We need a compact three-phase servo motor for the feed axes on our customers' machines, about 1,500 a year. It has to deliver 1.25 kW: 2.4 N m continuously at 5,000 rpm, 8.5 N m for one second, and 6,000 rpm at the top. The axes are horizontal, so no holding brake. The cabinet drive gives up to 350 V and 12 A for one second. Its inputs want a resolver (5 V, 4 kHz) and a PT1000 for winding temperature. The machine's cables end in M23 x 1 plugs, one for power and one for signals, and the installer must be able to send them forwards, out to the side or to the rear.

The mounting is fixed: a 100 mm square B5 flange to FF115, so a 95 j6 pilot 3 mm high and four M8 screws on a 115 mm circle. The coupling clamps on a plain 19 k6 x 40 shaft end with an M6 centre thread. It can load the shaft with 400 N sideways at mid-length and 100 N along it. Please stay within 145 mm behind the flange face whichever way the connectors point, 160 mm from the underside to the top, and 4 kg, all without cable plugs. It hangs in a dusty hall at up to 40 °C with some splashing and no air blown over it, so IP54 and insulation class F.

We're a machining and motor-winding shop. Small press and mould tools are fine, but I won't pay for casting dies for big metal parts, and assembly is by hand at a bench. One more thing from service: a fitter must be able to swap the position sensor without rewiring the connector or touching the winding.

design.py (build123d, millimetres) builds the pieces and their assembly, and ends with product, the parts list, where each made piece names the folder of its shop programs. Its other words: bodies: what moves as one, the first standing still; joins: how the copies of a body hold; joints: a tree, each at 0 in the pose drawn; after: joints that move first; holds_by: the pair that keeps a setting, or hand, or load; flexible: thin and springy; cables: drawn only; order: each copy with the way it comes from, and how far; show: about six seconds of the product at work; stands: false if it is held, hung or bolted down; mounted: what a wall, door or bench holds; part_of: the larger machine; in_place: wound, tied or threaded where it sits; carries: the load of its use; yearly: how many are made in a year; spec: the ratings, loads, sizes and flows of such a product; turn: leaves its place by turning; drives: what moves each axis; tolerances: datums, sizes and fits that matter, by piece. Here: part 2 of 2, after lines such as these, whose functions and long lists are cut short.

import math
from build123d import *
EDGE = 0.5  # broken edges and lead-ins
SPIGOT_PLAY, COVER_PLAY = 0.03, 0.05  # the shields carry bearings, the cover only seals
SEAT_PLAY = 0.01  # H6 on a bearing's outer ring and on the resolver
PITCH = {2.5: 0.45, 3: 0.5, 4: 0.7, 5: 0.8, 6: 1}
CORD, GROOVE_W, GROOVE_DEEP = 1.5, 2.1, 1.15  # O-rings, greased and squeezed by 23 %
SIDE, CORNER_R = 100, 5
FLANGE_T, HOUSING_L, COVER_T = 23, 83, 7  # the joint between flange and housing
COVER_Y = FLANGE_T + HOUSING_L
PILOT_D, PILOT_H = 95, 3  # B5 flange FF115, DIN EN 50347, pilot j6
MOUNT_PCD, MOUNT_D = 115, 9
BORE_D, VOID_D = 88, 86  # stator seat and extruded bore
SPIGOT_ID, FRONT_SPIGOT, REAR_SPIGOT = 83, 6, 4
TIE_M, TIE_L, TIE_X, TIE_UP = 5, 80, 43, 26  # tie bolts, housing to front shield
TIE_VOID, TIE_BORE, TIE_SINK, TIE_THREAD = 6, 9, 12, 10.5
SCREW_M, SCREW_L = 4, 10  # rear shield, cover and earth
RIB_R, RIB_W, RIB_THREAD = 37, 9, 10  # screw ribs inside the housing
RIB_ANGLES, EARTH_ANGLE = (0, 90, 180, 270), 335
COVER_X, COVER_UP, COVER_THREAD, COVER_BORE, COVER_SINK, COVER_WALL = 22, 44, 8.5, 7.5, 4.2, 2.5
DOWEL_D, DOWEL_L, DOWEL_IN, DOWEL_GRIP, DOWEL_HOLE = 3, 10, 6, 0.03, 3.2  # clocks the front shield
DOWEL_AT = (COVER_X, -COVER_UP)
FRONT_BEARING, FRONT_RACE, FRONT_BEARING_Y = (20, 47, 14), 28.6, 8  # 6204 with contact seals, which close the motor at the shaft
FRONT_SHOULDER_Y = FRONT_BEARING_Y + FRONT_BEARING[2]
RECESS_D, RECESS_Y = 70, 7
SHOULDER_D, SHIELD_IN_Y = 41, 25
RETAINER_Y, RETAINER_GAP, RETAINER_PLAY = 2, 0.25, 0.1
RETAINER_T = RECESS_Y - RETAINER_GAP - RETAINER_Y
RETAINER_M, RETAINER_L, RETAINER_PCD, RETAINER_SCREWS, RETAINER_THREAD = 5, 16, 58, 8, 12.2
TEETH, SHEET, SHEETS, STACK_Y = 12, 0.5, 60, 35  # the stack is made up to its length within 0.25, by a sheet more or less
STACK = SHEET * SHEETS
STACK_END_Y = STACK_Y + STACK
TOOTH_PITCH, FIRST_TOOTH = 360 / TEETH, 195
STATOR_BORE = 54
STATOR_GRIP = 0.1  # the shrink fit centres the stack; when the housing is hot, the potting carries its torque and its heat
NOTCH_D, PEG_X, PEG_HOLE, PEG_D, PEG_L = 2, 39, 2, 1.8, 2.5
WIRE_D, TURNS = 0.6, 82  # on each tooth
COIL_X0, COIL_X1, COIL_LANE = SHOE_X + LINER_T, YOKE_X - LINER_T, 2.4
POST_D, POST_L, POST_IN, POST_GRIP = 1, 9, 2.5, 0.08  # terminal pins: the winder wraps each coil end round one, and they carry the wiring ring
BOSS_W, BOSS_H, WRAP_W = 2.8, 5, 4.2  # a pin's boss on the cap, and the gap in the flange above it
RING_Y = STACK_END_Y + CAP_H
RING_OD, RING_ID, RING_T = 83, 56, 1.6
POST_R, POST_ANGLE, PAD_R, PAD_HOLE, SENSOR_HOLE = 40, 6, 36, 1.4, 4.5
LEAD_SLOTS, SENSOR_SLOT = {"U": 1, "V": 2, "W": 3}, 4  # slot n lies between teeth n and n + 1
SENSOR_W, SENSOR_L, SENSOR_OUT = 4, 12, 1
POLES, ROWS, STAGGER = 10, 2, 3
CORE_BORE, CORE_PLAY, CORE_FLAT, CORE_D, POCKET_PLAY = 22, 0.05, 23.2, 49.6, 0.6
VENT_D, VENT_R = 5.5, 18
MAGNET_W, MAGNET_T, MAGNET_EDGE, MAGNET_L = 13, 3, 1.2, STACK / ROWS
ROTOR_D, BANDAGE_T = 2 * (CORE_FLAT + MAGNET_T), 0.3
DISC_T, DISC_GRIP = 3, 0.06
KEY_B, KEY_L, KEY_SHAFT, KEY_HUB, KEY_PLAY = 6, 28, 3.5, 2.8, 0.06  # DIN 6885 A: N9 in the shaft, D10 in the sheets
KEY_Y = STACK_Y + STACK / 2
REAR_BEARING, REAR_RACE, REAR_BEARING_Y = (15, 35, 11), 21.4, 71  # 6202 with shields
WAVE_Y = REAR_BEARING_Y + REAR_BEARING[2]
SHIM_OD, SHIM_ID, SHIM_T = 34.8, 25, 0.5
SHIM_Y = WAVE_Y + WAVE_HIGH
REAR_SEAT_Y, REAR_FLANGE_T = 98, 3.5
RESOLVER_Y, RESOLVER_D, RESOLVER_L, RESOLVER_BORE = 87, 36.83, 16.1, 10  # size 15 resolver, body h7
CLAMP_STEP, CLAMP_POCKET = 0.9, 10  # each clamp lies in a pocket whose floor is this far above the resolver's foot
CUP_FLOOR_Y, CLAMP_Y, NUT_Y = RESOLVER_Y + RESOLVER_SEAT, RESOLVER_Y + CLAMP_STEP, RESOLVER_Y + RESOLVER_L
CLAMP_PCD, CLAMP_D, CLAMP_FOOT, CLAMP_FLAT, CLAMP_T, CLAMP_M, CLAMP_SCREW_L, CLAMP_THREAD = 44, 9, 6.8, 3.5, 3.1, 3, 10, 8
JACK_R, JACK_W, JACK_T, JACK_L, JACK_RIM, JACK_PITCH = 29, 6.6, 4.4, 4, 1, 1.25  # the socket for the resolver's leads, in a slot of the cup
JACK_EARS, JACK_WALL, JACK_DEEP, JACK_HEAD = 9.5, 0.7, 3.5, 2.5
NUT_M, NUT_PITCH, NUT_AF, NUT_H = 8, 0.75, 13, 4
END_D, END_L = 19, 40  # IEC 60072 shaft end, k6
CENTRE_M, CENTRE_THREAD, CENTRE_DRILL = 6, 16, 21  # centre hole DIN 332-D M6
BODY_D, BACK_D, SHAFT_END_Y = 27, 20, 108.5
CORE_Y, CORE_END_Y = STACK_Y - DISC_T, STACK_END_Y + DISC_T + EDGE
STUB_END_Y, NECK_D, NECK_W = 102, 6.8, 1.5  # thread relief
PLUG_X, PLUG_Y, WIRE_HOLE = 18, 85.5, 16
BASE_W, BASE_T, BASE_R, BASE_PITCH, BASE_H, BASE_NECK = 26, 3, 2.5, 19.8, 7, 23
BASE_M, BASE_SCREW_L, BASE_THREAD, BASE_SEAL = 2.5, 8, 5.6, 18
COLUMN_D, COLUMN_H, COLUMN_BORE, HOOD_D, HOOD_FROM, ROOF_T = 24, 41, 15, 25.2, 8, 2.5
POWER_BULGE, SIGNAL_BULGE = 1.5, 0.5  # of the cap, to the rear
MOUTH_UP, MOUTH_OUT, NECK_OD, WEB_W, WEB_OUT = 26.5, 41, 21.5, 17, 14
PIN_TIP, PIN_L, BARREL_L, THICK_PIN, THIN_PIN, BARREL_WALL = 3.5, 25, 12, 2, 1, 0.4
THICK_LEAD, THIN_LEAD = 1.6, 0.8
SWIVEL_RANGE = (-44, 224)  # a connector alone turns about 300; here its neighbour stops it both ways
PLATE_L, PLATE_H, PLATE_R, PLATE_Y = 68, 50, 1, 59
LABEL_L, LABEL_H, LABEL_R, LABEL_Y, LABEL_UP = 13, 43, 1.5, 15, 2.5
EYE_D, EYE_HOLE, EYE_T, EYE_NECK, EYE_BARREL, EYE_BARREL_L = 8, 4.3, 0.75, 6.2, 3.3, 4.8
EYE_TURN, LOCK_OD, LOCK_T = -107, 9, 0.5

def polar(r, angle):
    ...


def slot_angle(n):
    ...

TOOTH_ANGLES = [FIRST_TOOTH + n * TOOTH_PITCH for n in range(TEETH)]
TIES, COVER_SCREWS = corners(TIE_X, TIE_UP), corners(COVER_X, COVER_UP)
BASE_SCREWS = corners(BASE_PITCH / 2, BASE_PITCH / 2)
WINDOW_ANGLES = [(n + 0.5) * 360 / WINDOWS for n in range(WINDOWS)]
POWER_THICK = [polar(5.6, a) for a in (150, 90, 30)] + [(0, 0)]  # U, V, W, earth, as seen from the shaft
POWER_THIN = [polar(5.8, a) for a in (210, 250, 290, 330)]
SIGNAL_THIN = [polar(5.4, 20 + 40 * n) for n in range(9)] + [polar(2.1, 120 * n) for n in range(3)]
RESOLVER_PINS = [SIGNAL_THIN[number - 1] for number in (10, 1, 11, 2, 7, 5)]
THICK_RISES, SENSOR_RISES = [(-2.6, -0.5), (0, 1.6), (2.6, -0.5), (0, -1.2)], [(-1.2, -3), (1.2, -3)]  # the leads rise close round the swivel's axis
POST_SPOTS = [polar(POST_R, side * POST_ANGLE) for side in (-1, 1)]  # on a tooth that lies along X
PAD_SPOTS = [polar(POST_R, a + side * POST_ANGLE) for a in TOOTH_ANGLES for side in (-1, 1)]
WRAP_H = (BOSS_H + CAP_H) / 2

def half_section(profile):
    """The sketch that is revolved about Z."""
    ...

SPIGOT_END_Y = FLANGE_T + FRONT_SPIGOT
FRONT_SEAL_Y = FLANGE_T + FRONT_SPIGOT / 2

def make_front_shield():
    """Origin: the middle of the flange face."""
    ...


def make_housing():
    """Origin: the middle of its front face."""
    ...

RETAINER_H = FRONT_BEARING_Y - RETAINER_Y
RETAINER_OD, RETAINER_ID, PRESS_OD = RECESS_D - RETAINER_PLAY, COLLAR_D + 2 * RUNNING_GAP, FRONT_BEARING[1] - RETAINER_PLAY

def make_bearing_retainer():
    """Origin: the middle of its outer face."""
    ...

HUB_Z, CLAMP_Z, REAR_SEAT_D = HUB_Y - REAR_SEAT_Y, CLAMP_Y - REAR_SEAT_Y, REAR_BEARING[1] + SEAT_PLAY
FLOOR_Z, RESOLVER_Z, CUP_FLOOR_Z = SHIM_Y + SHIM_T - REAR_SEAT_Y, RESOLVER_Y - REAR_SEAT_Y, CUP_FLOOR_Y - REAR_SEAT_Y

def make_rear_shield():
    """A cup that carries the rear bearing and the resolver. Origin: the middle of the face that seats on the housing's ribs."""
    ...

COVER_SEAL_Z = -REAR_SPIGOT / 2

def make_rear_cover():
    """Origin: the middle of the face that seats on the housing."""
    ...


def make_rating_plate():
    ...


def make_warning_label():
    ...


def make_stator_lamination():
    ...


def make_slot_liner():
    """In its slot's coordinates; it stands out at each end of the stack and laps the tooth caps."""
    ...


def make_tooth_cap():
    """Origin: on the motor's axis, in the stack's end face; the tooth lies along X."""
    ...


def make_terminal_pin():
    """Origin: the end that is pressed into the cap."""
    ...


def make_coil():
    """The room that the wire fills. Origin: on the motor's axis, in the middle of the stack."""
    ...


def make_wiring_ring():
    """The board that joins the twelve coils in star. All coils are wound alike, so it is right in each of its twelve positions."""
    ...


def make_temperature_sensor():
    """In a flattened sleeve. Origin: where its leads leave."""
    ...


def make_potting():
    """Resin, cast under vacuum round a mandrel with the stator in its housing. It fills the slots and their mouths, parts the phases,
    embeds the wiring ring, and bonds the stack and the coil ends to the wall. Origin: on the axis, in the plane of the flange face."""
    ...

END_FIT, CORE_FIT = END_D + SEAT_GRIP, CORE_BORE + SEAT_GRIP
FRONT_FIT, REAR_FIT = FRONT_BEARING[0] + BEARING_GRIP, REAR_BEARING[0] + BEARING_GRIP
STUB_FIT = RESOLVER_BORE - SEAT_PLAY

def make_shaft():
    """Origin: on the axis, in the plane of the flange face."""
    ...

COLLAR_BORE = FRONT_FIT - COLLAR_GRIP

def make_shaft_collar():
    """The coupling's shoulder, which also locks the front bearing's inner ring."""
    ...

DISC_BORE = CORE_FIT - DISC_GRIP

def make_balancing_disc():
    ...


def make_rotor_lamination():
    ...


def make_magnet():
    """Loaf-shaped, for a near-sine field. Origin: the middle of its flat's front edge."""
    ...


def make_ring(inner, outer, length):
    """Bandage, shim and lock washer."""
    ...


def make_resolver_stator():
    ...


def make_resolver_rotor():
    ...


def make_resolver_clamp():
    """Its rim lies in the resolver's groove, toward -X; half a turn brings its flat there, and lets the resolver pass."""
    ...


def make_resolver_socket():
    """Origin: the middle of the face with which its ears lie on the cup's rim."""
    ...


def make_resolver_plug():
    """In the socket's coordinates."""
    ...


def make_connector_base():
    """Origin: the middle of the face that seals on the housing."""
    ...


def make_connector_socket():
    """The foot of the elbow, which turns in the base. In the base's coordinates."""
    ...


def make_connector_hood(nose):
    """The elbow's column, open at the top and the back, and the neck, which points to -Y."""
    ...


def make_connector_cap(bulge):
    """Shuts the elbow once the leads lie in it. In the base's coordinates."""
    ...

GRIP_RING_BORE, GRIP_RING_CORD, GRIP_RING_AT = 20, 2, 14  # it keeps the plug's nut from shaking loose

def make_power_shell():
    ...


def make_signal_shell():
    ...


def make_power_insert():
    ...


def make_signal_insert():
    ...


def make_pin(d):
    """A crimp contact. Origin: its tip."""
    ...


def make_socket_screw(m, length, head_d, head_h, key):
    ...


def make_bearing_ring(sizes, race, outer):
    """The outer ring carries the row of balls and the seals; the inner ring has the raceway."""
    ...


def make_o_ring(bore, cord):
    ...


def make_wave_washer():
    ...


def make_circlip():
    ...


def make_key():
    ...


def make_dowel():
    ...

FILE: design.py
def make_nut():
    with BuildPart() as nut:
        with BuildSketch():
            RegularPolygon(NUT_AF / 2, 6, major_radius=False)
        extrude(amount=NUT_H)
        revolve(half_section([(NUT_M, 0), (NUT_AF + 2.4, 0, 1.2), (NUT_AF + 2.4, NUT_H, 1.2), (NUT_M, NUT_H)]), Axis.Z, mode=Mode.INTERSECT)
    return nut.part


def make_earth_lug():
    with BuildPart() as lug:
        with BuildSketch():
            Circle(EYE_D / 2)
            Rectangle(EYE_NECK + 0.6, 0.85 * EYE_BARREL, align=(Align.MIN, Align.CENTER))
            Circle(EYE_HOLE / 2, mode=Mode.SUBTRACT)
        extrude(amount=EYE_T)
        with BuildSketch(Plane.YZ.offset(EYE_NECK)):
            with Locations((0, EYE_BARREL / 2)):
                Circle(EYE_BARREL / 2)
                Circle(EYE_BARREL / 2 - EYE_T + 0.02, mode=Mode.SUBTRACT)
        extrude(amount=EYE_BARREL_L)
    return lug.part


# ================================================================ places
MOTOR = Plane((0, 0, SIDE / 2), x_dir=(-1, 0, 0), z_dir=(0, 1, 0)).location
TURNED_OVER = Rot(180, 0, 0)


def at(y, angle=0, r=0):
    """On the motor's axis at station y, turned by angle, then moved r outwards."""
    return MOTOR * Rot(0, 0, angle) * Pos(r, 0, y)


def spot(y, xy):
    return MOTOR * Pos(*xy, y)


def on_side(y, up):
    return Plane((SIDE / 2, y, SIDE / 2 + up), x_dir=(0, 1, 0), z_dir=(1, 0, 0)).location


POWER, SIGNAL = Pos(PLUG_X, PLUG_Y, SIDE), Pos(-PLUG_X, PLUG_Y, SIDE)
MOUTH = Plane((0, -MOUTH_OUT, MOUTH_UP), x_dir=(-1, 0, 0), z_dir=(0, 1, 0)).location
EARTH = at(REAR_SEAT_Y, EARTH_ANGLE, RIB_R) * Rot(0, 0, EYE_TURN)
SENSOR = at(STACK_END_Y + SENSOR_OUT, slot_angle(SENSOR_SLOT), PAD_R)
JACK = at(REAR_SEAT_Y + REAR_FLANGE_T, WINDOW_ANGLES[0], JACK_R)
ROW = SHEETS // ROWS

if __name__ == "__main__":
    stator_sheet, rotor_sheet, cap, liner, coil = make_stator_lamination(), make_rotor_lamination(), make_tooth_cap(), make_slot_liner(), make_coil()
    magnet, disc, clamp, terminal = make_magnet(), make_balancing_disc(), make_resolver_clamp(), make_terminal_pin()
    base, socket = make_connector_base(), make_connector_socket()
    thick_pin, thin_pin = make_pin(THICK_PIN), make_pin(THIN_PIN)
    housing_seal, base_seal = make_o_ring(BORE_D - 2 * CORD, CORD), make_o_ring(BASE_SEAL, CORD)
    retainer_screw = make_socket_screw(RETAINER_M, RETAINER_L, 8.5, 3.5, 3)
    tie_bolt = make_socket_screw(TIE_M, TIE_L, 8.5, 5, 4)
    screw = make_socket_screw(SCREW_M, SCREW_L, 7, 4, 3)
    clamp_screw = make_socket_screw(CLAMP_M, CLAMP_SCREW_L, 5.5, 3, 2.5)
    base_screw = make_socket_screw(BASE_M, BASE_SCREW_L, 4.5, 2.5, 2)
    assembly = Compound(children=[
        at(FLANGE_T) * make_housing(),  # Housing-1
        at(0) * make_front_shield(),  # Front shield-1
        at(RETAINER_Y) * make_bearing_retainer(),  # Bearing retainer-1
        at(REAR_SEAT_Y) * make_rear_shield(),  # Rear shield-1
        at(COVER_Y) * make_rear_cover(),  # Rear cover-1
        on_side(PLATE_Y, 0) * make_rating_plate(),  # Rating plate-1
        on_side(LABEL_Y, LABEL_UP) * make_warning_label(),  # Warning label-1
        *[at(STACK_Y + n * SHEET, FIRST_TOOTH) * stator_sheet for n in range(SHEETS)],  # Stator lamination
        *[at(KEY_Y, slot_angle(n)) * liner for n in range(TEETH)],  # Slot liner
        *[at(STACK_Y, a) * TURNED_OVER * cap for a in TOOTH_ANGLES],  # Tooth cap
        *[at(STACK_END_Y, a) * cap for a in TOOTH_ANGLES],  # Tooth cap
        *[at(KEY_Y, a) * coil for a in TOOTH_ANGLES],  # Stator coil
        *[spot(STACK_END_Y + BOSS_H - POST_IN, xy) * terminal for xy in PAD_SPOTS],  # Terminal pin
        at(RING_Y) * make_wiring_ring(),  # Wiring ring-1
        SENSOR * make_temperature_sensor(),  # Temperature sensor-1
        at(0) * make_potting(),  # Stator potting-1
        at(0) * make_shaft(),  # Shaft-1
        at(0) * make_shaft_collar(),  # Shaft collar-1
        at(KEY_Y, 0, CORE_BORE / 2 - KEY_SHAFT) * Rot(0, 90, 0) * make_key(),  # Parallel key-1
        *[at(y) * disc for y in (CORE_Y, STACK_END_Y)],  # Balancing disc
        *[at(STACK_Y + n * SHEET) * rotor_sheet for n in range(ROW)],  # Rotor lamination
        *[at(KEY_Y + (n + 1) * SHEET) * TURNED_OVER * rotor_sheet for n in range(ROW)],  # Rotor lamination
        *[at(STACK_Y + row * MAGNET_L, n * 360 / POLES + (0.5 - row) * STAGGER, CORE_FLAT) * magnet for row in range(ROWS) for n in range(POLES)],  # Rotor magnet
        at(CORE_Y) * make_ring(ROTOR_D, ROTOR_D + 2 * BANDAGE_T, STACK + 2 * DISC_T),  # Bandage-1
        at(FRONT_BEARING_Y) * make_bearing_ring(FRONT_BEARING, FRONT_RACE, outer=False),  # Front bearing inner ring-1
        at(FRONT_BEARING_Y) * make_bearing_ring(FRONT_BEARING, FRONT_RACE, outer=True),  # Front bearing outer ring-1
        at(REAR_BEARING_Y) * make_bearing_ring(REAR_BEARING, REAR_RACE, outer=False),  # Rear bearing inner ring-1
        at(REAR_BEARING_Y) * make_bearing_ring(REAR_BEARING, REAR_RACE, outer=True),  # Rear bearing outer ring-1
        at(WAVE_Y) * make_circlip(),  # Circlip-1
        at(WAVE_Y) * make_wave_washer(),  # Wave washer-1
        at(SHIM_Y) * make_ring(SHIM_ID, SHIM_OD, SHIM_T),  # Shim-1
        at(RESOLVER_Y) * make_resolver_stator(),  # Resolver stator-1
        at(RESOLVER_Y) * make_resolver_rotor(),  # Resolver rotor-1
        at(NUT_Y) * make_nut(),  # Resolver nut with thread lock-1
        JACK * make_resolver_socket(),  # Resolver socket-1
        JACK * make_resolver_plug(),  # Resolver plug-1
        *[at(CLAMP_Y, a, CLAMP_PCD / 2) * clamp for a in (0, 180)],  # Resolver clamp
        *[at(CLAMP_Y + CLAMP_T, a, CLAMP_PCD / 2) * clamp_screw for a in (0, 180)],  # Clamp screw with thread lock
        *[at(RETAINER_Y, n * 360 / RETAINER_SCREWS, RETAINER_PCD / 2) * TURNED_OVER * retainer_screw for n in range(RETAINER_SCREWS)],  # Retainer screw with thread lock
        *[spot(COVER_Y - TIE_SINK, xy) * tie_bolt for xy in TIES],  # Tie bolt
        *[at(REAR_SEAT_Y + REAR_FLANGE_T, a, RIB_R) * screw for a in RIB_ANGLES],  # Shield screw with thread lock
        *[spot(COVER_Y + COVER_T - COVER_SINK, xy) * screw for xy in COVER_SCREWS],  # Cover screw with thread lock
        spot(FLANGE_T - DOWEL_IN, DOWEL_AT) * make_dowel(),  # Dowel-1
        *[at(y) * housing_seal for y in (FRONT_SEAL_Y, COVER_Y + COVER_SEAL_Z)],  # Housing O-ring
        EARTH * make_earth_lug(),  # Earth lug-1
        EARTH * Pos(0, 0, EYE_T) * make_ring(EYE_HOLE, LOCK_OD, LOCK_T),  # Earth lock washer-1
        EARTH * Pos(0, 0, EYE_T + LOCK_T) * screw,  # Earth screw-1
        *[plug * Pos(0, 0, GROOVE_DEEP / 2) * base_seal for plug in (POWER, SIGNAL)],  # Connector O-ring
        *[plug * Pos(*xy, BASE_T) * base_screw for plug in (POWER, SIGNAL) for xy in BASE_SCREWS],  # Connector screw with thread lock
        POWER * base,  # Power connector base-1
        POWER * socket,  # Power connector socket-1
        POWER * make_connector_hood(nose=True),  # Power connector hood-1
        POWER * make_connector_cap(POWER_BULGE),  # Power connector cap-1
        POWER * MOUTH * make_power_shell(),  # Power connector shell-1
        POWER * MOUTH * Pos(0, 0, GRIP_RING_AT) * make_o_ring(GRIP_RING_BORE, GRIP_RING_CORD),  # Power connector grip ring-1
        POWER * MOUTH * make_power_insert(),  # Power connector insert-1
        *[POWER * MOUTH * Pos(-x, y, PIN_TIP) * thick_pin for x, y in POWER_THICK],  # Power pin
        *[POWER * MOUTH * Pos(-x, y, PIN_TIP) * thin_pin for x, y in POWER_THIN],  # Auxiliary pin
        SIGNAL * base,  # Signal connector base-1
        SIGNAL * socket,  # Signal connector socket-1
        SIGNAL * make_connector_hood(nose=False),  # Signal connector hood-1
        SIGNAL * make_connector_cap(SIGNAL_BULGE),  # Signal connector cap-1
        SIGNAL * MOUTH * make_signal_shell(),  # Signal connector shell-1
        SIGNAL * MOUTH * make_signal_insert(),  # Signal connector insert-1
        *[SIGNAL * MOUTH * Pos(-x, y, PIN_TIP) * thin_pin for x, y in SIGNAL_THIN],  # Signal pin
    ])


# ================================================================ product
# Where the leads lie in the chamber behind the potting: stations, radii, and the heights at which they turn up
BOW_END, PHASE_Y, PHASE_LANES, PHASE_LOW = 150, 83, (37, 38.9, 40.8), (83, 84, 85)
EARTH_Y, EARTH_LANE, EARTH_LOW = 79, 41, 86
SENSOR_Y, SENSOR_LANES, SENSOR_LOW = 80, (31.5, 33), (78, 78)
RESOLVER_LANE, SIGNAL_Y, SIGNAL_OUT, SIGNAL_LOW = 22.5, 79.5, 5.5, 81
JACK_WAYS = [(0.5, 0), (-0.5, 0), (0.5, 1), (-0.5, 1), (-0.5, -1), (0.5, -1)]  # row and column: sine, cosine and excitation each lie side by side
JACK_COLOURS = [f"{colour} plastic" for colour in ("red", "black", "yellow", "blue", "white", "orange")]


def copies(name, count, first=1):
    return [f"{name}-{n}" for n in range(first, first + count)]


def world(place, *xyz):
    return (place * Pos(*xyz)).position


def lead(d, finish, bends, last="frame"):
    """A wire along straight runs through the given corners, which are rounded to a little over three diameters. What lies in a connector turns with it."""
    bends = [Vector(p) for p in bends]
    ways = [(b - a).normalized() for a, b in zip(bends, bends[1:])]
    points = [(bends[0], ways[0])]
    for corner, before, after in zip(bends[1:], ways, ways[1:]):
        reach = 3.1 * d * math.tan(math.radians(before.get_angle(after)) / 2)
        points += [(corner - before * reach, before), (corner + after * reach, after)]
    points.append((bends[-1], ways[-1]))
    return {"d": d, "finish": finish, "through": [[last if p.Z > SIDE + BASE_H else "frame", list(p), list(way)] for p, way in points]}


def to_pin(plug, pin, rise, low):
    """The corners of a lead that rises in a connector's column at rise, from the height low, and ends on a pin."""
    return [world(plug, *rise, low - SIDE), world(plug, *rise, MOUTH_UP + pin[1]), world(plug, pin[0], PIN_TIP + PIN_L - MOUTH_OUT, MOUTH_UP + pin[1])]


def about(y, angle, r):
    return world(at(y, angle, r), 0, 0, 0)


def coil_end(angle, post):
    x, y = post
    return lead(WIRE_D, "copper", [world(at(STACK_END_Y + WRAP_H, angle), out, y, 0) for out in (COIL_X1, x - POST_D / 2)])


def bow(y, r, start):
    """The corners of a lead that lies loose round the chamber behind the potting, from the angle start to below the power connector."""
    return [about(y, angle, r) for angle in range(BOW_END, round(start) - 20, 30)][::-1]


def phase_lead(n, phase, finish):
    """Out of the potting, round the chamber in its own lane, and up."""
    angle = slot_angle(LEAD_SLOTS[phase])
    out = [about(y, angle, PAD_R) for y in (RING_Y + RING_T, PHASE_Y)]
    return lead(THICK_LEAD, finish, [*out, *bow(PHASE_Y, PHASE_LANES[n], angle), *to_pin(POWER, POWER_THICK[n], THICK_RISES[n], PHASE_LOW[n])], "power elbow")


def earth_lead():
    """It has the most slack, so that it would be the last to part."""
    barrel, bend = (world(EARTH, x, 0, EYE_BARREL / 2) for x in (EYE_NECK + EYE_BARREL_L, 16.5))
    return lead(THICK_LEAD, "#9acd32 plastic", [barrel, bend, about(EARTH_Y, EARTH_ANGLE - 27, EARTH_LANE), *bow(EARTH_Y, EARTH_LANE, EARTH_ANGLE - 27),
                                                *to_pin(POWER, POWER_THICK[3], THICK_RISES[3], EARTH_LOW)], "power elbow")


def sensor_lead(n):
    angle = slot_angle(SENSOR_SLOT)
    out = [about(y, angle, PAD_R + (2 * n - 1) * THIN_LEAD) for y in (STACK_END_Y + SENSOR_OUT, SENSOR_Y)]
    return lead(THIN_LEAD, "white plastic", [*out, *bow(SENSOR_Y, SENSOR_LANES[n], angle), *to_pin(POWER, POWER_THIN[n + 1], SENSOR_RISES[n], SENSOR_LOW[n])], "power elbow")


def resolver_lead(row, column, finish):
    """A quarter turn round the cup, which leaves the resolver free to be turned to its zero; then back, and over into the plug."""
    y, r, over = RESOLVER_Y + RESOLVER_L / 2 + column, RESOLVER_LANE - row * JACK_PITCH, JACK_RIM + JACK_HEAD + 3.3 + row * JACK_PITCH
    start, x, side = WINDOW_ANGLES[1] - 4 * row, row * JACK_PITCH, column * JACK_PITCH
    rise = world(JACK, r - JACK_R, side, over)
    return lead(THIN_LEAD, finish, [about(y, start, RESOLVER_D / 2), *[about(y, angle, r) for angle in (start, 105, 75)], Vector(rise.X, y, rise.Z), rise,
                                    world(JACK, x, side, over), world(JACK, x, side, JACK_RIM + JACK_HEAD)])


def signal_lead(row, column, pin, finish):
    """From the socket out through the slot, in a loop forward to the potting, and up."""
    x, side = row * JACK_PITCH, column * JACK_PITCH
    turn, loop = -JACK_L - 3.3 + x, SIGNAL_Y - REAR_SEAT_Y - REAR_FLANGE_T + side
    way = [world(JACK, *p) for p in ((x, side, -JACK_L), (x, side, turn), (x + SIGNAL_OUT, side, turn), (x + SIGNAL_OUT, side, loop))]
    return lead(THIN_LEAD, finish, [*way, *to_pin(SIGNAL, pin, (-2 * x, 2 * side), SIGNAL_LOW + 2 * x)], "signal elbow")


def put(names, way, travel):
    return {"put": [names] if isinstance(names, str) else names, "from": way, "travel": travel}


def fit(d, z, size, position, ra):
    return {"at": [d / 2, 0, z], "size": size, "position": position, "ra": ra}


def level(r, z, within):
    """A plane face, held so far from the piece's first datum."""
    return {"at": [r, 0, z], "place": within}


def seal_fits(z):
    root = BORE_D - 2 * GROOVE_DEEP
    return [fit(root, z, "js8", 0.03, 1.6), *[level(root / 2 + 0.5, z + side * GROOVE_W / 2, 0.03) for side in (-1, 1)]]


FRONT, REAR, TOP, RIGHT = [0, -1, 0], [0, 1, 0], [0, 0, 1], [1, 0, 0]
STATOR_SHEETS, ROTOR_SHEETS = copies("Stator lamination", SHEETS), copies("Rotor lamination", SHEETS)
CAPS, COILS, LINERS, MAGNETS = copies("Tooth cap", 2 * TEETH), copies("Stator coil", TEETH), copies("Slot liner", TEETH), copies("Rotor magnet", ROWS * POLES)
POWER_PINS, SIGNAL_PINS = copies("Power pin", 4) + copies("Auxiliary pin", 4), copies("Signal pin", 12)
POWER_ELBOW = [f"Power connector {part}-1" for part in ("socket", "cap", "hood", "shell", "grip ring", "insert")] + POWER_PINS
SIGNAL_ELBOW = [f"Signal connector {part}-1" for part in ("socket", "cap", "hood", "shell", "insert")] + SIGNAL_PINS
TERMINALS = copies("Terminal pin", 2 * TEETH)
POWER_UNIT = "M23 x 1 angled swivel receptacle, power, 3 + PE + 4 pins, 630 V 30 A"
SIGNAL_UNIT = "M23 x 1 angled swivel receptacle, signal, 12 pins, 160 V 7 A"
RESOLVER = "brushless resolver size 15, 1 pole pair, 10 bore, 5 V 4 kHz 40 mA"
JACK_UNIT = "keyed latching wire-to-wire connector, 2 x 3 poles, 1.25 pitch, 2 A, 150 C"
# Both bearings have clearance C3, which leaves them play on their k5 seats when the rotor is warm.
FRONT_UNIT = "ball bearing 6204-2RS C3, 20 x 47 x 14, FKM contact seals, greased for life with polyurea grease for 160 C"
REAR_UNIT = "ball bearing 6202-2Z C3, 15 x 35 x 11, shielded, greased for life with polyurea grease for 160 C"
ALLOY = "aluminium 6061-T6"

product = {
    "name": "Synchronous servo motor 1.25 kW, 100 mm flange",
    "yearly": 1500,
    "pieces": {
        "Housing": {"folder": "housing", "material": "aluminium 6063-T6", "finish": "black paint"},
        "Front shield": {"folder": "front_shield", "material": ALLOY, "finish": "aluminium"},
        "Bearing retainer": {"folder": "bearing_retainer", "material": "aluminium 7075-T6", "finish": "black paint"},
        "Rear shield": {"folder": "rear_shield", "material": ALLOY, "finish": "aluminium"},
        "Rear cover": {"folder": "rear_cover", "material": ALLOY, "finish": "black paint"},
        "Rating plate": {"folder": "rating_plate", "material": "PET", "finish": "white plastic"},
        "Warning label": {"folder": "warning_label", "material": "PET", "finish": "white plastic"},
        "Stator lamination": {"folder": "stator_lamination", "material": "electrical steel M400-50A", "finish": "steel"},
        # Class F, 155 C: liner 180 C, caps 200 C, wire and resin class H. The winding runs at about 130 C.
        "Slot liner": {"folder": "slot_liner", "material": "PPSU", "finish": "#e8dcb8 plastic"},
        "Tooth cap": {"folder": "tooth_cap", "material": "PPS-GF40", "finish": "black plastic"},
        "Wiring ring": {"folder": "wiring_ring", "material": "FR4", "finish": "green"},  # high-Tg laminate, 170 C
        "Shaft": {"folder": "shaft", "material": "steel C45", "finish": "bright steel",
                  "threads": [{"male": True, "d": NUT_M, "pitch": NUT_PITCH, "from": [0, 0, STUB_END_Y + NECK_W], "to": [0, 0, SHAFT_END_Y]}]},
        "Shaft collar": {"folder": "shaft_collar", "material": "steel C45", "finish": "bright steel"},
        "Balancing disc": {"folder": "balancing_disc", "material": ALLOY, "finish": "aluminium"},
        "Rotor lamination": {"folder": "rotor_lamination", "material": "electrical steel M400-50A", "finish": "steel"},
        # Wire and tape are bought on the reel and resin by the drum; the maker winds the coils and the bandage, and pots the stator.
        "Stator coil": {"bought": f"enamelled copper winding wire {WIRE_D}, class H, 7.8 m wound to {TURNS} turns: 0.47 ohm, 2.8 A", "material": "copper", "finish": "copper", "grams": 20.5},
        "Terminal pin": {"bought": "knurled solder terminal pin 1 x 9, tinned bronze", "material": "phosphor bronze", "finish": "tin", "grams": 0.06},
        "Stator potting": {"bought": "filled epoxy potting resin, class H 180 C, 1 W/mK, 20 kV/mm, V0", "material": "epoxy resin, mineral filled", "finish": "#2a2a2a plastic", "grams": 79},
        "Temperature sensor": {"bought": "PT1000 winding temperature sensor in sleeve", "material": "polyimide", "finish": "#d9a520 plastic", "grams": 0.5},
        "Rotor magnet": {"bought": "neodymium loaf magnet N38UH, 13 x 3 x 15", "material": "neodymium", "finish": "nickel", "grams": 3.5},
        "Bandage": {"bought": "glass tape 0.08 with epoxy, wound to 0.3", "material": "glass fibre and epoxy", "finish": "#c9c08a plastic", "grams": 3.4},
        # Balls, cage and seals go with the outer ring
        "Front bearing inner ring": {"bought": FRONT_UNIT, "material": "bearing steel 100Cr6", "finish": "bright steel", "grams": 30},
        "Front bearing outer ring": {"bought": FRONT_UNIT, "material": "bearing steel 100Cr6", "finish": "bright steel", "grams": 76},
        "Rear bearing inner ring": {"bought": REAR_UNIT, "material": "bearing steel 100Cr6", "finish": "bright steel", "grams": 13},
        "Rear bearing outer ring": {"bought": REAR_UNIT, "material": "bearing steel 100Cr6", "finish": "bright steel", "grams": 32},
        "Parallel key": {"bought": "parallel key DIN6885 A 6 x 6 x 28, steel C45", "material": "steel C45", "finish": "bright steel", "grams": 7.55},
        "Circlip": {"bought": "shaft circlip DIN 471 15 x 1, groove 14.3 x 1.1", "material": "spring steel", "finish": "blackened spring steel", "grams": 0.72},
        "Wave washer": {"bought": "split wave spring washer for bearing 6202, clings in a 35 bore, 35 x 28.2 x 0.45, free height 3, 80 N at 1.7", "material": "spring steel", "finish": "bright steel", "grams": 1.18, "flexible": True},
        "Shim": {"bought": "bearing shim 25 x 34.8 x 0.5, steel", "material": "steel strip, cold rolled", "finish": "steel", "grams": 1.8},
        "Resolver stator": {"bought": RESOLVER, "material": "stainless steel, copper", "finish": "stainless steel", "grams": 65},
        "Resolver rotor": {"bought": RESOLVER, "material": "steel, copper", "finish": "copper", "grams": 25},
        "Resolver socket": {"bought": JACK_UNIT, "material": "PPS, brass contacts", "finish": "black plastic", "grams": 0.3},
        "Resolver plug": {"bought": JACK_UNIT, "material": "PPS, brass contacts", "finish": "black plastic", "grams": 0.3},
        "Resolver clamp": {"bought": "synchro clamp 9 x 3 for M3", "material": "stainless steel 303", "finish": "stainless steel", "grams": 1},
        "Resolver nut with thread lock": {"bought": "ISO4035 M8x0.75"},
        "Clamp screw with thread lock": {"bought": "ISO4762 M3x10"},
        "Retainer screw with thread lock": {"bought": "low head socket cap screw DIN 7984 M5x16, 8.8", "material": "steel", "finish": "zinc steel", "grams": 3.6,
                                            "threads": [{"male": True, "d": RETAINER_M, "pitch": PITCH[RETAINER_M], "from": [0, 0, 0], "to": [0, 0, -RETAINER_L]}]},
        "Tie bolt": {"bought": "ISO4762 M5x80"},
        "Shield screw with thread lock": {"bought": "ISO4762 M4x10"},
        "Cover screw with thread lock": {"bought": "ISO4762 M4x10", "finish": "blackened steel"},
        "Earth screw": {"bought": "ISO4762 M4x10"},
        "Connector screw with thread lock": {"bought": "ISO4762 M2.5x8", "finish": "blackened steel"},
        "Dowel": {"bought": "ISO2338 3x10"},
        "Earth lock washer": {"bought": "DIN137 M4"},
        "Earth lug": {"bought": "crimp ring terminal M4, bare, 0.5-1.5 mm2", "material": "copper, tinned", "finish": "tin", "grams": 0.56},
        "Housing O-ring": {"bought": "ORING 85x1.5", "material": "rubber FKM"},
        "Connector O-ring": {"bought": "ORING 18x1.5", "material": "rubber FKM"},
        "Power connector base": {"bought": POWER_UNIT, "material": "zinc", "finish": "black paint", "grams": 11},
        "Power connector socket": {"bought": POWER_UNIT, "material": "zinc", "finish": "black paint", "grams": 5},
        "Power connector hood": {"bought": POWER_UNIT, "material": "zinc", "finish": "black paint", "grams": 52},
        "Power connector cap": {"bought": POWER_UNIT, "material": "zinc", "finish": "black paint", "grams": 21},
        "Power connector shell": {"bought": POWER_UNIT, "material": "zinc", "finish": "nickel", "grams": 12},
        "Power connector grip ring": {"bought": POWER_UNIT, "material": "rubber FKM", "finish": "black rubber", "grams": 0.4},
        "Power connector insert": {"bought": POWER_UNIT, "material": "PA6", "finish": "#1c8fdc plastic", "grams": 5},
        "Power pin": {"bought": POWER_UNIT, "material": "brass", "finish": "gold", "grams": 0.8},
        "Auxiliary pin": {"bought": POWER_UNIT, "material": "brass", "finish": "gold", "grams": 0.3},
        "Signal connector base": {"bought": SIGNAL_UNIT, "material": "zinc", "finish": "black paint", "grams": 11},
        "Signal connector socket": {"bought": SIGNAL_UNIT, "material": "zinc", "finish": "black paint", "grams": 5},
        "Signal connector hood": {"bought": SIGNAL_UNIT, "material": "zinc", "finish": "black paint", "grams": 52},
        "Signal connector cap": {"bought": SIGNAL_UNIT, "material": "zinc", "finish": "black paint", "grams": 16},
        "Signal connector shell": {"bought": SIGNAL_UNIT, "material": "zinc", "finish": "nickel", "grams": 14},
        "Signal connector insert": {"bought": SIGNAL_UNIT, "material": "PA6", "finish": "#2b1c14 plastic", "grams": 4},
        "Signal pin": {"bought": SIGNAL_UNIT, "material": "brass", "finish": "gold", "grams": 0.3},
    },
    "bodies": {
        "frame": ["Housing-1"],
        "rotor": ["Shaft-1", "Shaft collar-1", "Parallel key-1", *copies("Balancing disc", 2), *ROTOR_SHEETS, *MAGNETS, "Bandage-1", "Circlip-1",
                  "Front bearing inner ring-1", "Rear bearing inner ring-1", "Resolver rotor-1", "Resolver nut with thread lock-1"],
        "power elbow": POWER_ELBOW,
        "signal elbow": SIGNAL_ELBOW,
    },
    "joins": [
        *[[a, b, "glue"] for sheets in (STATOR_SHEETS, ROTOR_SHEETS) for a, b in zip(sheets, sheets[1:])],  # the sheets' own bonding varnish
        *[[sheet, "Housing-1", "press"] for sheet in STATOR_SHEETS],  # shrunk in
        *[[coil, cap, "tie"] for coil, cap in zip(2 * COILS, CAPS)],
        *[[pin, CAPS[TEETH + n // 2], "press"] for n, pin in enumerate(TERMINALS)],
        *[[pin, "Wiring ring-1", "solder"] for pin in TERMINALS],
        *[["Stator potting-1", name, "glue"] for name in ("Housing-1", STATOR_SHEETS[0], STATOR_SHEETS[-1], *COILS, *LINERS, "Wiring ring-1", "Temperature sensor-1")],
        *[[magnet, ROTOR_SHEETS[n // POLES * ROW + ROW // 2], "glue"] for n, magnet in enumerate(MAGNETS)],  # each is bonded to all 30 sheets of its row
        *[[sheet, "Shaft-1", "glue"] for sheet in ROTOR_SHEETS],  # retaining compound, so that reversals don't hammer the key
        *[[disc, "Shaft-1", "press"] for disc in copies("Balancing disc", 2)],
        *[["Bandage-1", disc, "glue"] for disc in copies("Balancing disc", 2)],  # it is cured on the magnets as well
        *[[name, "Shaft-1", "press"] for name in ("Shaft collar-1", "Front bearing inner ring-1", "Rear bearing inner ring-1")],
        ["Circlip-1", "Shaft-1", "snap"],
        ["Dowel-1", "Front shield-1", "press"],
        ["Wave washer-1", "Rear shield-1", "clamp"],  # by its own spring
        ["Resolver socket-1", "Rear shield-1", "glue"],
        ["Rating plate-1", "Housing-1", "glue"],
        ["Warning label-1", "Front shield-1", "glue"],
    ],
    "joints": [
        {"name": "shaft", "type": "hinge", "on": "frame", "moves": "rotor", "at": [0, FRONT_BEARING_Y, SIDE / 2], "axis": [0, 1, 0]},
        # Set by hand. What holds each is the friction sleeve inside the bought connector, between the two parts named
        {"name": "power swivel", "type": "hinge", "on": "frame", "moves": "power elbow", "at": [PLUG_X, PLUG_Y, SIDE + BASE_H], "axis": [0, 0, 1],
         "range": SWIVEL_RANGE, "after": {"signal swivel": 90}, "holds_by": ["Power connector base-1", "Power connector socket-1"]},
        {"name": "signal swivel", "type": "hinge", "on": "frame", "moves": "signal elbow", "at": [-PLUG_X, PLUG_Y, SIDE + BASE_H], "axis": [0, 0, -1],
         "range": SWIVEL_RANGE, "after": {"power swivel": 90}, "holds_by": ["Signal connector base-1", "Signal connector socket-1"]},
    ],

    "drives": [{"joint": "shaft", "by": ["Stator coil-1", "Rotor magnet-1"], "rated": 2.4, "peak": 8.5, "speed": 36000, "brake": False}],
    # Supply: the cabinet's servo drive, which also holds the fuses, the current limit, the stop circuit and safe torque off.
    #   Power, 3 x 350 V, 2.8 A (12 A for 1 s): pins 1, 4, 3 by 0.75 mm2 PTFE leads to pads U, V, W of the wiring ring, four coils a phase, star point on the ring.
    #   Earth: pin 2 by a 0.75 mm2 lead to the lug on the housing's rib.
    #   PT1000, 1 mA from the drive's temperature input: pins C and D. Pins A and B are for a brake, and stay empty.
    #   Resolver, 5 V 4 kHz 40 mA from the drive's feedback input: excitation on pins 7 and 5, sine on 10 and 1, cosine on 11 and 2, by AWG 28 to the keyed plug under the cover.
    # The potting takes any pull off the solder. Nothing else grips the leads: each lies in a loose bow with 10 mm or more to spare, and a swivel's whole turn takes up 3.
    "cables": [
        phase_lead(0, "U", "black plastic"),
        phase_lead(1, "V", "brown plastic"),
        phase_lead(2, "W", "grey plastic"),
        earth_lead(),
        sensor_lead(0),
        sensor_lead(1),
        *[resolver_lead(*way, colour) for way, colour in zip(JACK_WAYS, JACK_COLOURS)],
        *[signal_lead(*way, pin, colour) for way, pin, colour in zip(JACK_WAYS, RESOLVER_PINS, JACK_COLOURS)],
        *[coil_end(a, post) for a in TOOTH_ANGLES for post in POST_SPOTS],
    ],
    "order": [
        {"group": "stator", "steps": [
            {"put": STATOR_SHEETS[:1]},
            *[put(sheet, REAR, 5) for sheet in STATOR_SHEETS[1:]],
            put(LINERS, REAR, 40),
            put(CAPS[:TEETH], FRONT, 10),
            put(CAPS[TEETH:], REAR, 10),
            put(TERMINALS, REAR, 10),
            {"put": COILS, "in_place": "wound"},
            put("Wiring ring-1", REAR, 10),
            put("Temperature sensor-1", REAR, 25)]},  # through its hole in the ring
        # Two like packs: each is stacked on the fixture's index pin and baked under pressure, and only then takes its magnets.
        *[{"group": name, "steps": [
            {"put": [ROTOR_SHEETS[row * ROW]]},
            *[put(sheet, REAR, 5) for sheet in ROTOR_SHEETS[row * ROW + 1:(row + 1) * ROW]],
            put(MAGNETS[row * POLES:(row + 1) * POLES], REAR, 20)]} for row, name in enumerate(("front pack", "rear pack"))],
        {"group": "rotor and front shield", "steps": [
            {"put": ["Shaft-1"]},
            put("Balancing disc-1", REAR, 80),
            put("Parallel key-1", [-1, 0, 0], 25),
            put("@front pack", REAR, 80),
            put("@rear pack", REAR, 65),  # turned over: its index hole lies opposite the first one's
            put("Balancing disc-2", REAR, 50),
            {"put": ["Bandage-1"], "in_place": "wound"},
            put(["Rear bearing inner ring-1", "Rear bearing outer ring-1"], REAR, 45),
            put("Circlip-1", REAR, 30),
            put("Front shield-1", FRONT, 80),
            put("Dowel-1", REAR, 15),
            put("Housing O-ring-1", REAR, 90),
            put(["Front bearing inner ring-1", "Front bearing outer ring-1"], FRONT, 65),
            put("Shaft collar-1", FRONT, 55),
            put("Bearing retainer-1", FRONT, 55),
            put(copies("Retainer screw with thread lock", RETAINER_SCREWS), FRONT, 25)]},  # crosswise, to 2.5 N m
        {"group": "rear shield", "steps": [{"put": ["Rear shield-1"]}, put("Shim-1", FRONT, 20), put("Wave washer-1", FRONT, 20)]},
        {"put": ["Housing-1"]},
        put("@stator", FRONT, 60),  # into the warmed housing, down to its shoulder; it finds no pin, and some degrees either way don't matter
        {"put": ["Stator potting-1"], "in_place": "poured"},
        put("Earth lug-1", REAR, 15),
        put("Earth lock washer-1", REAR, 15),
        put("Earth screw-1", REAR, 20),
        # The connectors are wired while the housing is open at both ends and their caps are off.
        put(copies("Connector O-ring", 2), TOP, 10),
        put(["Power connector base-1", POWER_ELBOW[0]], TOP, 20),
        put(["Signal connector base-1", SIGNAL_ELBOW[0]], TOP, 45),
        put(copies("Connector screw with thread lock", 8), TOP, 45),
        put(POWER_ELBOW[2:], TOP, 10),
        put(SIGNAL_ELBOW[2:], TOP, 40),
        put([POWER_ELBOW[1], SIGNAL_ELBOW[1]], TOP, 35),
        put("@rear shield", REAR, 40),
        put(copies("Shield screw with thread lock", 4), REAR, 20),
        put("Resolver socket-1", REAR, 15),
        put("@rotor and front shield", FRONT, 95),  # on a long mandrel screwed to its M8 end, which runs in the rear shield's 25 bore before the magnets reach the stack
        put(copies("Tie bolt", 4), REAR, 95),  # to 3 N m
        put(["Resolver stator-1", "Resolver rotor-1"], REAR, 25),
        put("Resolver nut with thread lock-1", REAR, 10),
        *[{**put(f"Resolver clamp-{n}", REAR, 25), "turn": {"at": list(about(CLAMP_Y, a, CLAMP_PCD / 2)), "axis": REAR, "angle": 180}} for n, a in ((1, 0), (2, 180))],
        put("Resolver plug-1", REAR, 10),
        put(copies("Clamp screw with thread lock", 2), REAR, 30),  # tightened once the resolver is turned to the drive's zero
        {"group": "cover", "steps": [{"put": ["Rear cover-1"]}, put("Housing O-ring-2", FRONT, 10)]},  # with silicone grease, like the front shield's
        put("@cover", REAR, 15),
        put(copies("Cover screw with thread lock", 4), REAR, 20),
        put(["Rating plate-1", "Warning label-1"], RIGHT, 10),
    ],
    "show": [
        {"move": {"power swivel": 180, "signal swivel": 180}, "seconds": 1},
        {"move": {"shaft": 1440}, "seconds": 2, "steady": True},
        {"move": {"shaft": 1080}, "seconds": 0.8},
        {"move": {"shaft": 1170}, "seconds": 0.4},
        {"move": {"shaft": 0}, "seconds": 1.3},
        {"move": {"power swivel": 0, "signal swivel": 0}, "seconds": 1},
    ],
    # Along the axis these keep the resolver's rotor within 0.22 of its stator, and the wave washer between 45 and 105 N.
    "tolerances": {
        "Housing": {"general": "ISO 2768-mK", "datums": [[0, SIDE / 2 - 2, 0], [BORE_D / 2, 0, FRONT_SPIGOT]], "features": [
            fit(BORE_D, FRONT_SPIGOT, "JS6", 0.03, 1.6), fit(BORE_D, HOUSING_L - REAR_SPIGOT, "H7", 0.03, 1.6),
            level(RIB_R + 4, REAR_SEAT_Y - FLANGE_T, 0.05), level(BORE_D / 2 - EDGE, STACK_END_Y - FLANGE_T, 0.1), level(SIDE / 2 - 2, HOUSING_L, 0.1)]},
        "Front shield": {"general": "ISO 2768-mK", "datums": [[SIDE / 2 - 3, SIDE / 4, 0], [PILOT_D / 2, 0, -PILOT_H / 2]], "features": [
            *[fit(BORE_D - SPIGOT_PLAY, y, "js6", 0.03, 1.6) for y in (FLANGE_T + 1, SPIGOT_END_Y - 1)], fit(FRONT_BEARING[1] + SEAT_PLAY, FRONT_SHOULDER_Y - 5, "JS6", 0.02, 0.8),
            fit(PILOT_D, -PILOT_H / 2, "js6", 0.03, 1.6), fit(RECESS_D, RECESS_Y / 2, "H9", 0.03, 1.6), *seal_fits(FRONT_SEAL_Y),
            level(RECESS_D / 2 - 1.5, RECESS_Y, 0.02), level(SHOULDER_D / 2 + 1.5, FRONT_SHOULDER_Y, 0.02), level(SIDE / 2 - 2, FLANGE_T, 0.05)]},
        "Bearing retainer": {"general": "ISO 2768-mK", "datums": [[SHOULDER_D / 2 + 1.5, 0, RETAINER_H], [RETAINER_OD / 2, 0, RETAINER_T / 2]], "features": [
            level(RETAINER_OD / 2 - 1.5, RETAINER_T, 0.02), fit(RETAINER_OD, RETAINER_T / 2, "h9", 0.03, 1.6), fit(PRESS_OD, RETAINER_T + EDGE, "h9", 0.03, 1.6),
            fit(RETAINER_ID, RETAINER_T - 1, "H9", 0.05, 1.6)]},
        "Rear shield": {"general": "ISO 2768-mK", "datums": [[RIB_R + 4, 0, 0], [(BORE_D - SPIGOT_PLAY) / 2, 0, REAR_FLANGE_T / 2]], "features": [
            fit(BORE_D - SPIGOT_PLAY, REAR_FLANGE_T / 2, "js6", 0.03, 1.6), fit(REAR_SEAT_D, HUB_Z + 5, "JS6", 0.02, 0.8),
            fit(RESOLVER_D + SEAT_PLAY, RESOLVER_Z + CLAMP_STEP / 2, "JS6", 0.03, 1.6), level(SHIM_ID / 2 + 2, FLOOR_Z, 0.03),
            level(SHIM_ID / 2 + 2, RESOLVER_Z, 0.05), *[level(side * (CLAMP_PCD / 2 + CLAMP_M), CLAMP_Z, 0.05) for side in (-1, 1)]]},
        "Rear cover": {"general": "ISO 2768-mK", "datums": [[0, SIDE / 2 - 2, 0], [(BORE_D - COVER_PLAY) / 2, 0, -EDGE]], "features": [
            *[fit(BORE_D - COVER_PLAY, z, "h7", 0.03, 1.6) for z in (-EDGE, EDGE - REAR_SPIGOT)], *seal_fits(COVER_SEAL_Z)]},
        "Shaft": {"general": "ISO 2768-mK", "datums": [[BODY_D / 2 - 1.5, 0, FRONT_SHOULDER_Y], [FRONT_FIT / 2, 0, FRONT_SHOULDER_Y - 5]], "features": [
            fit(FRONT_FIT, FRONT_SHOULDER_Y - 5, "js5", 0.01, 0.4), fit(REAR_FIT, REAR_BEARING_Y + 5, "js5", 0.01, 0.4), fit(END_FIT, -END_L / 2, "js6", 0.02, 0.8),
            fit(CORE_FIT, CORE_Y + DISC_T / 2, "js6", 0.02, 0.8), fit(STUB_FIT, RESOLVER_Y + 5, "js6", 0.025, 1.6),
            {"at": [CORE_BORE / 2 - KEY_SHAFT / 2, 0, KEY_Y + KEY_L / 2], "size": [-0.03, 0]},  # the keyway, N9
            level(BACK_D / 2 - 1, REAR_BEARING_Y, 0.05), level(RESOLVER_BORE / 2 + 1, RESOLVER_Y, 0.05)]},
        "Stator lamination": {"general": "ISO 2768-mK", "datums": [[PEG_X + PEG_HOLE, 0, 0], [STATOR_BORE / 2, 0, SHEET / 2]], "features": [
            {"at": [*polar((BORE_D + STATOR_GRIP) / 2, TOOTH_PITCH / 2), SHEET / 2], "size": [-0.05, 0.05], "position": 0.07}]},
        "Rotor lamination": {"general": "ISO 2768-mK", "datums": [[CORE_FLAT - 1, 0, 0], [-(CORE_FIT + CORE_PLAY) / 2, 0, SHEET / 2]], "features": [
            {"at": [-(CORE_FIT + CORE_PLAY) / 2, 0, SHEET / 2], "size": "JS10"}]},
        "Shaft collar": {"general": "ISO 2768-mK", "datums": [[BODY_D / 2 - 1, 0, FRONT_BEARING_Y], [COLLAR_BORE / 2, 0, FRONT_BEARING_Y / 2]], "features": [
            fit(COLLAR_BORE, FRONT_BEARING_Y / 2, "JS7", 0.05, 1.6)]},
        "Balancing disc": {"general": "ISO 2768-mK", "datums": [[VENT_R, 0, 0], [DISC_BORE / 2, 0, DISC_T / 2]], "features": [fit(DISC_BORE, DISC_T / 2, "JS7", 0.05, 1.6)]},
    },
    "carries": [{"on": ["Shaft-1"], "newtons": 400}],
    "stands": False,
    "mounted": ["Front shield-1"],
    "part_of": "machine axis",
    "spec": {  # volts: three-phase, from the drive; watts: at the shaft
        "size": [SIDE, END_L + COVER_Y + COVER_T, SIDE + COLUMN_H], "grams": 3200, "volts": 350, "watts": 1250, "ip": 54, "rpm": 6000,
        "mates": [["Front shield-1", f"PCD {MOUNT_PCD}"], ["Shaft-1", f"M{CENTRE_M}"]],
        "loads": [{"on": "Shaft-1", "newtons": 400, "way": [0, 0, -1], "at": [0, -END_L / 2, SIDE / 2]},
                  {"on": "Shaft-1", "newtons": 100, "way": [0, 1, 0], "at": [0, -END_L, SIDE / 2]},
                  {"joint": "shaft", "newton_metres": 8.5}],
    },
}
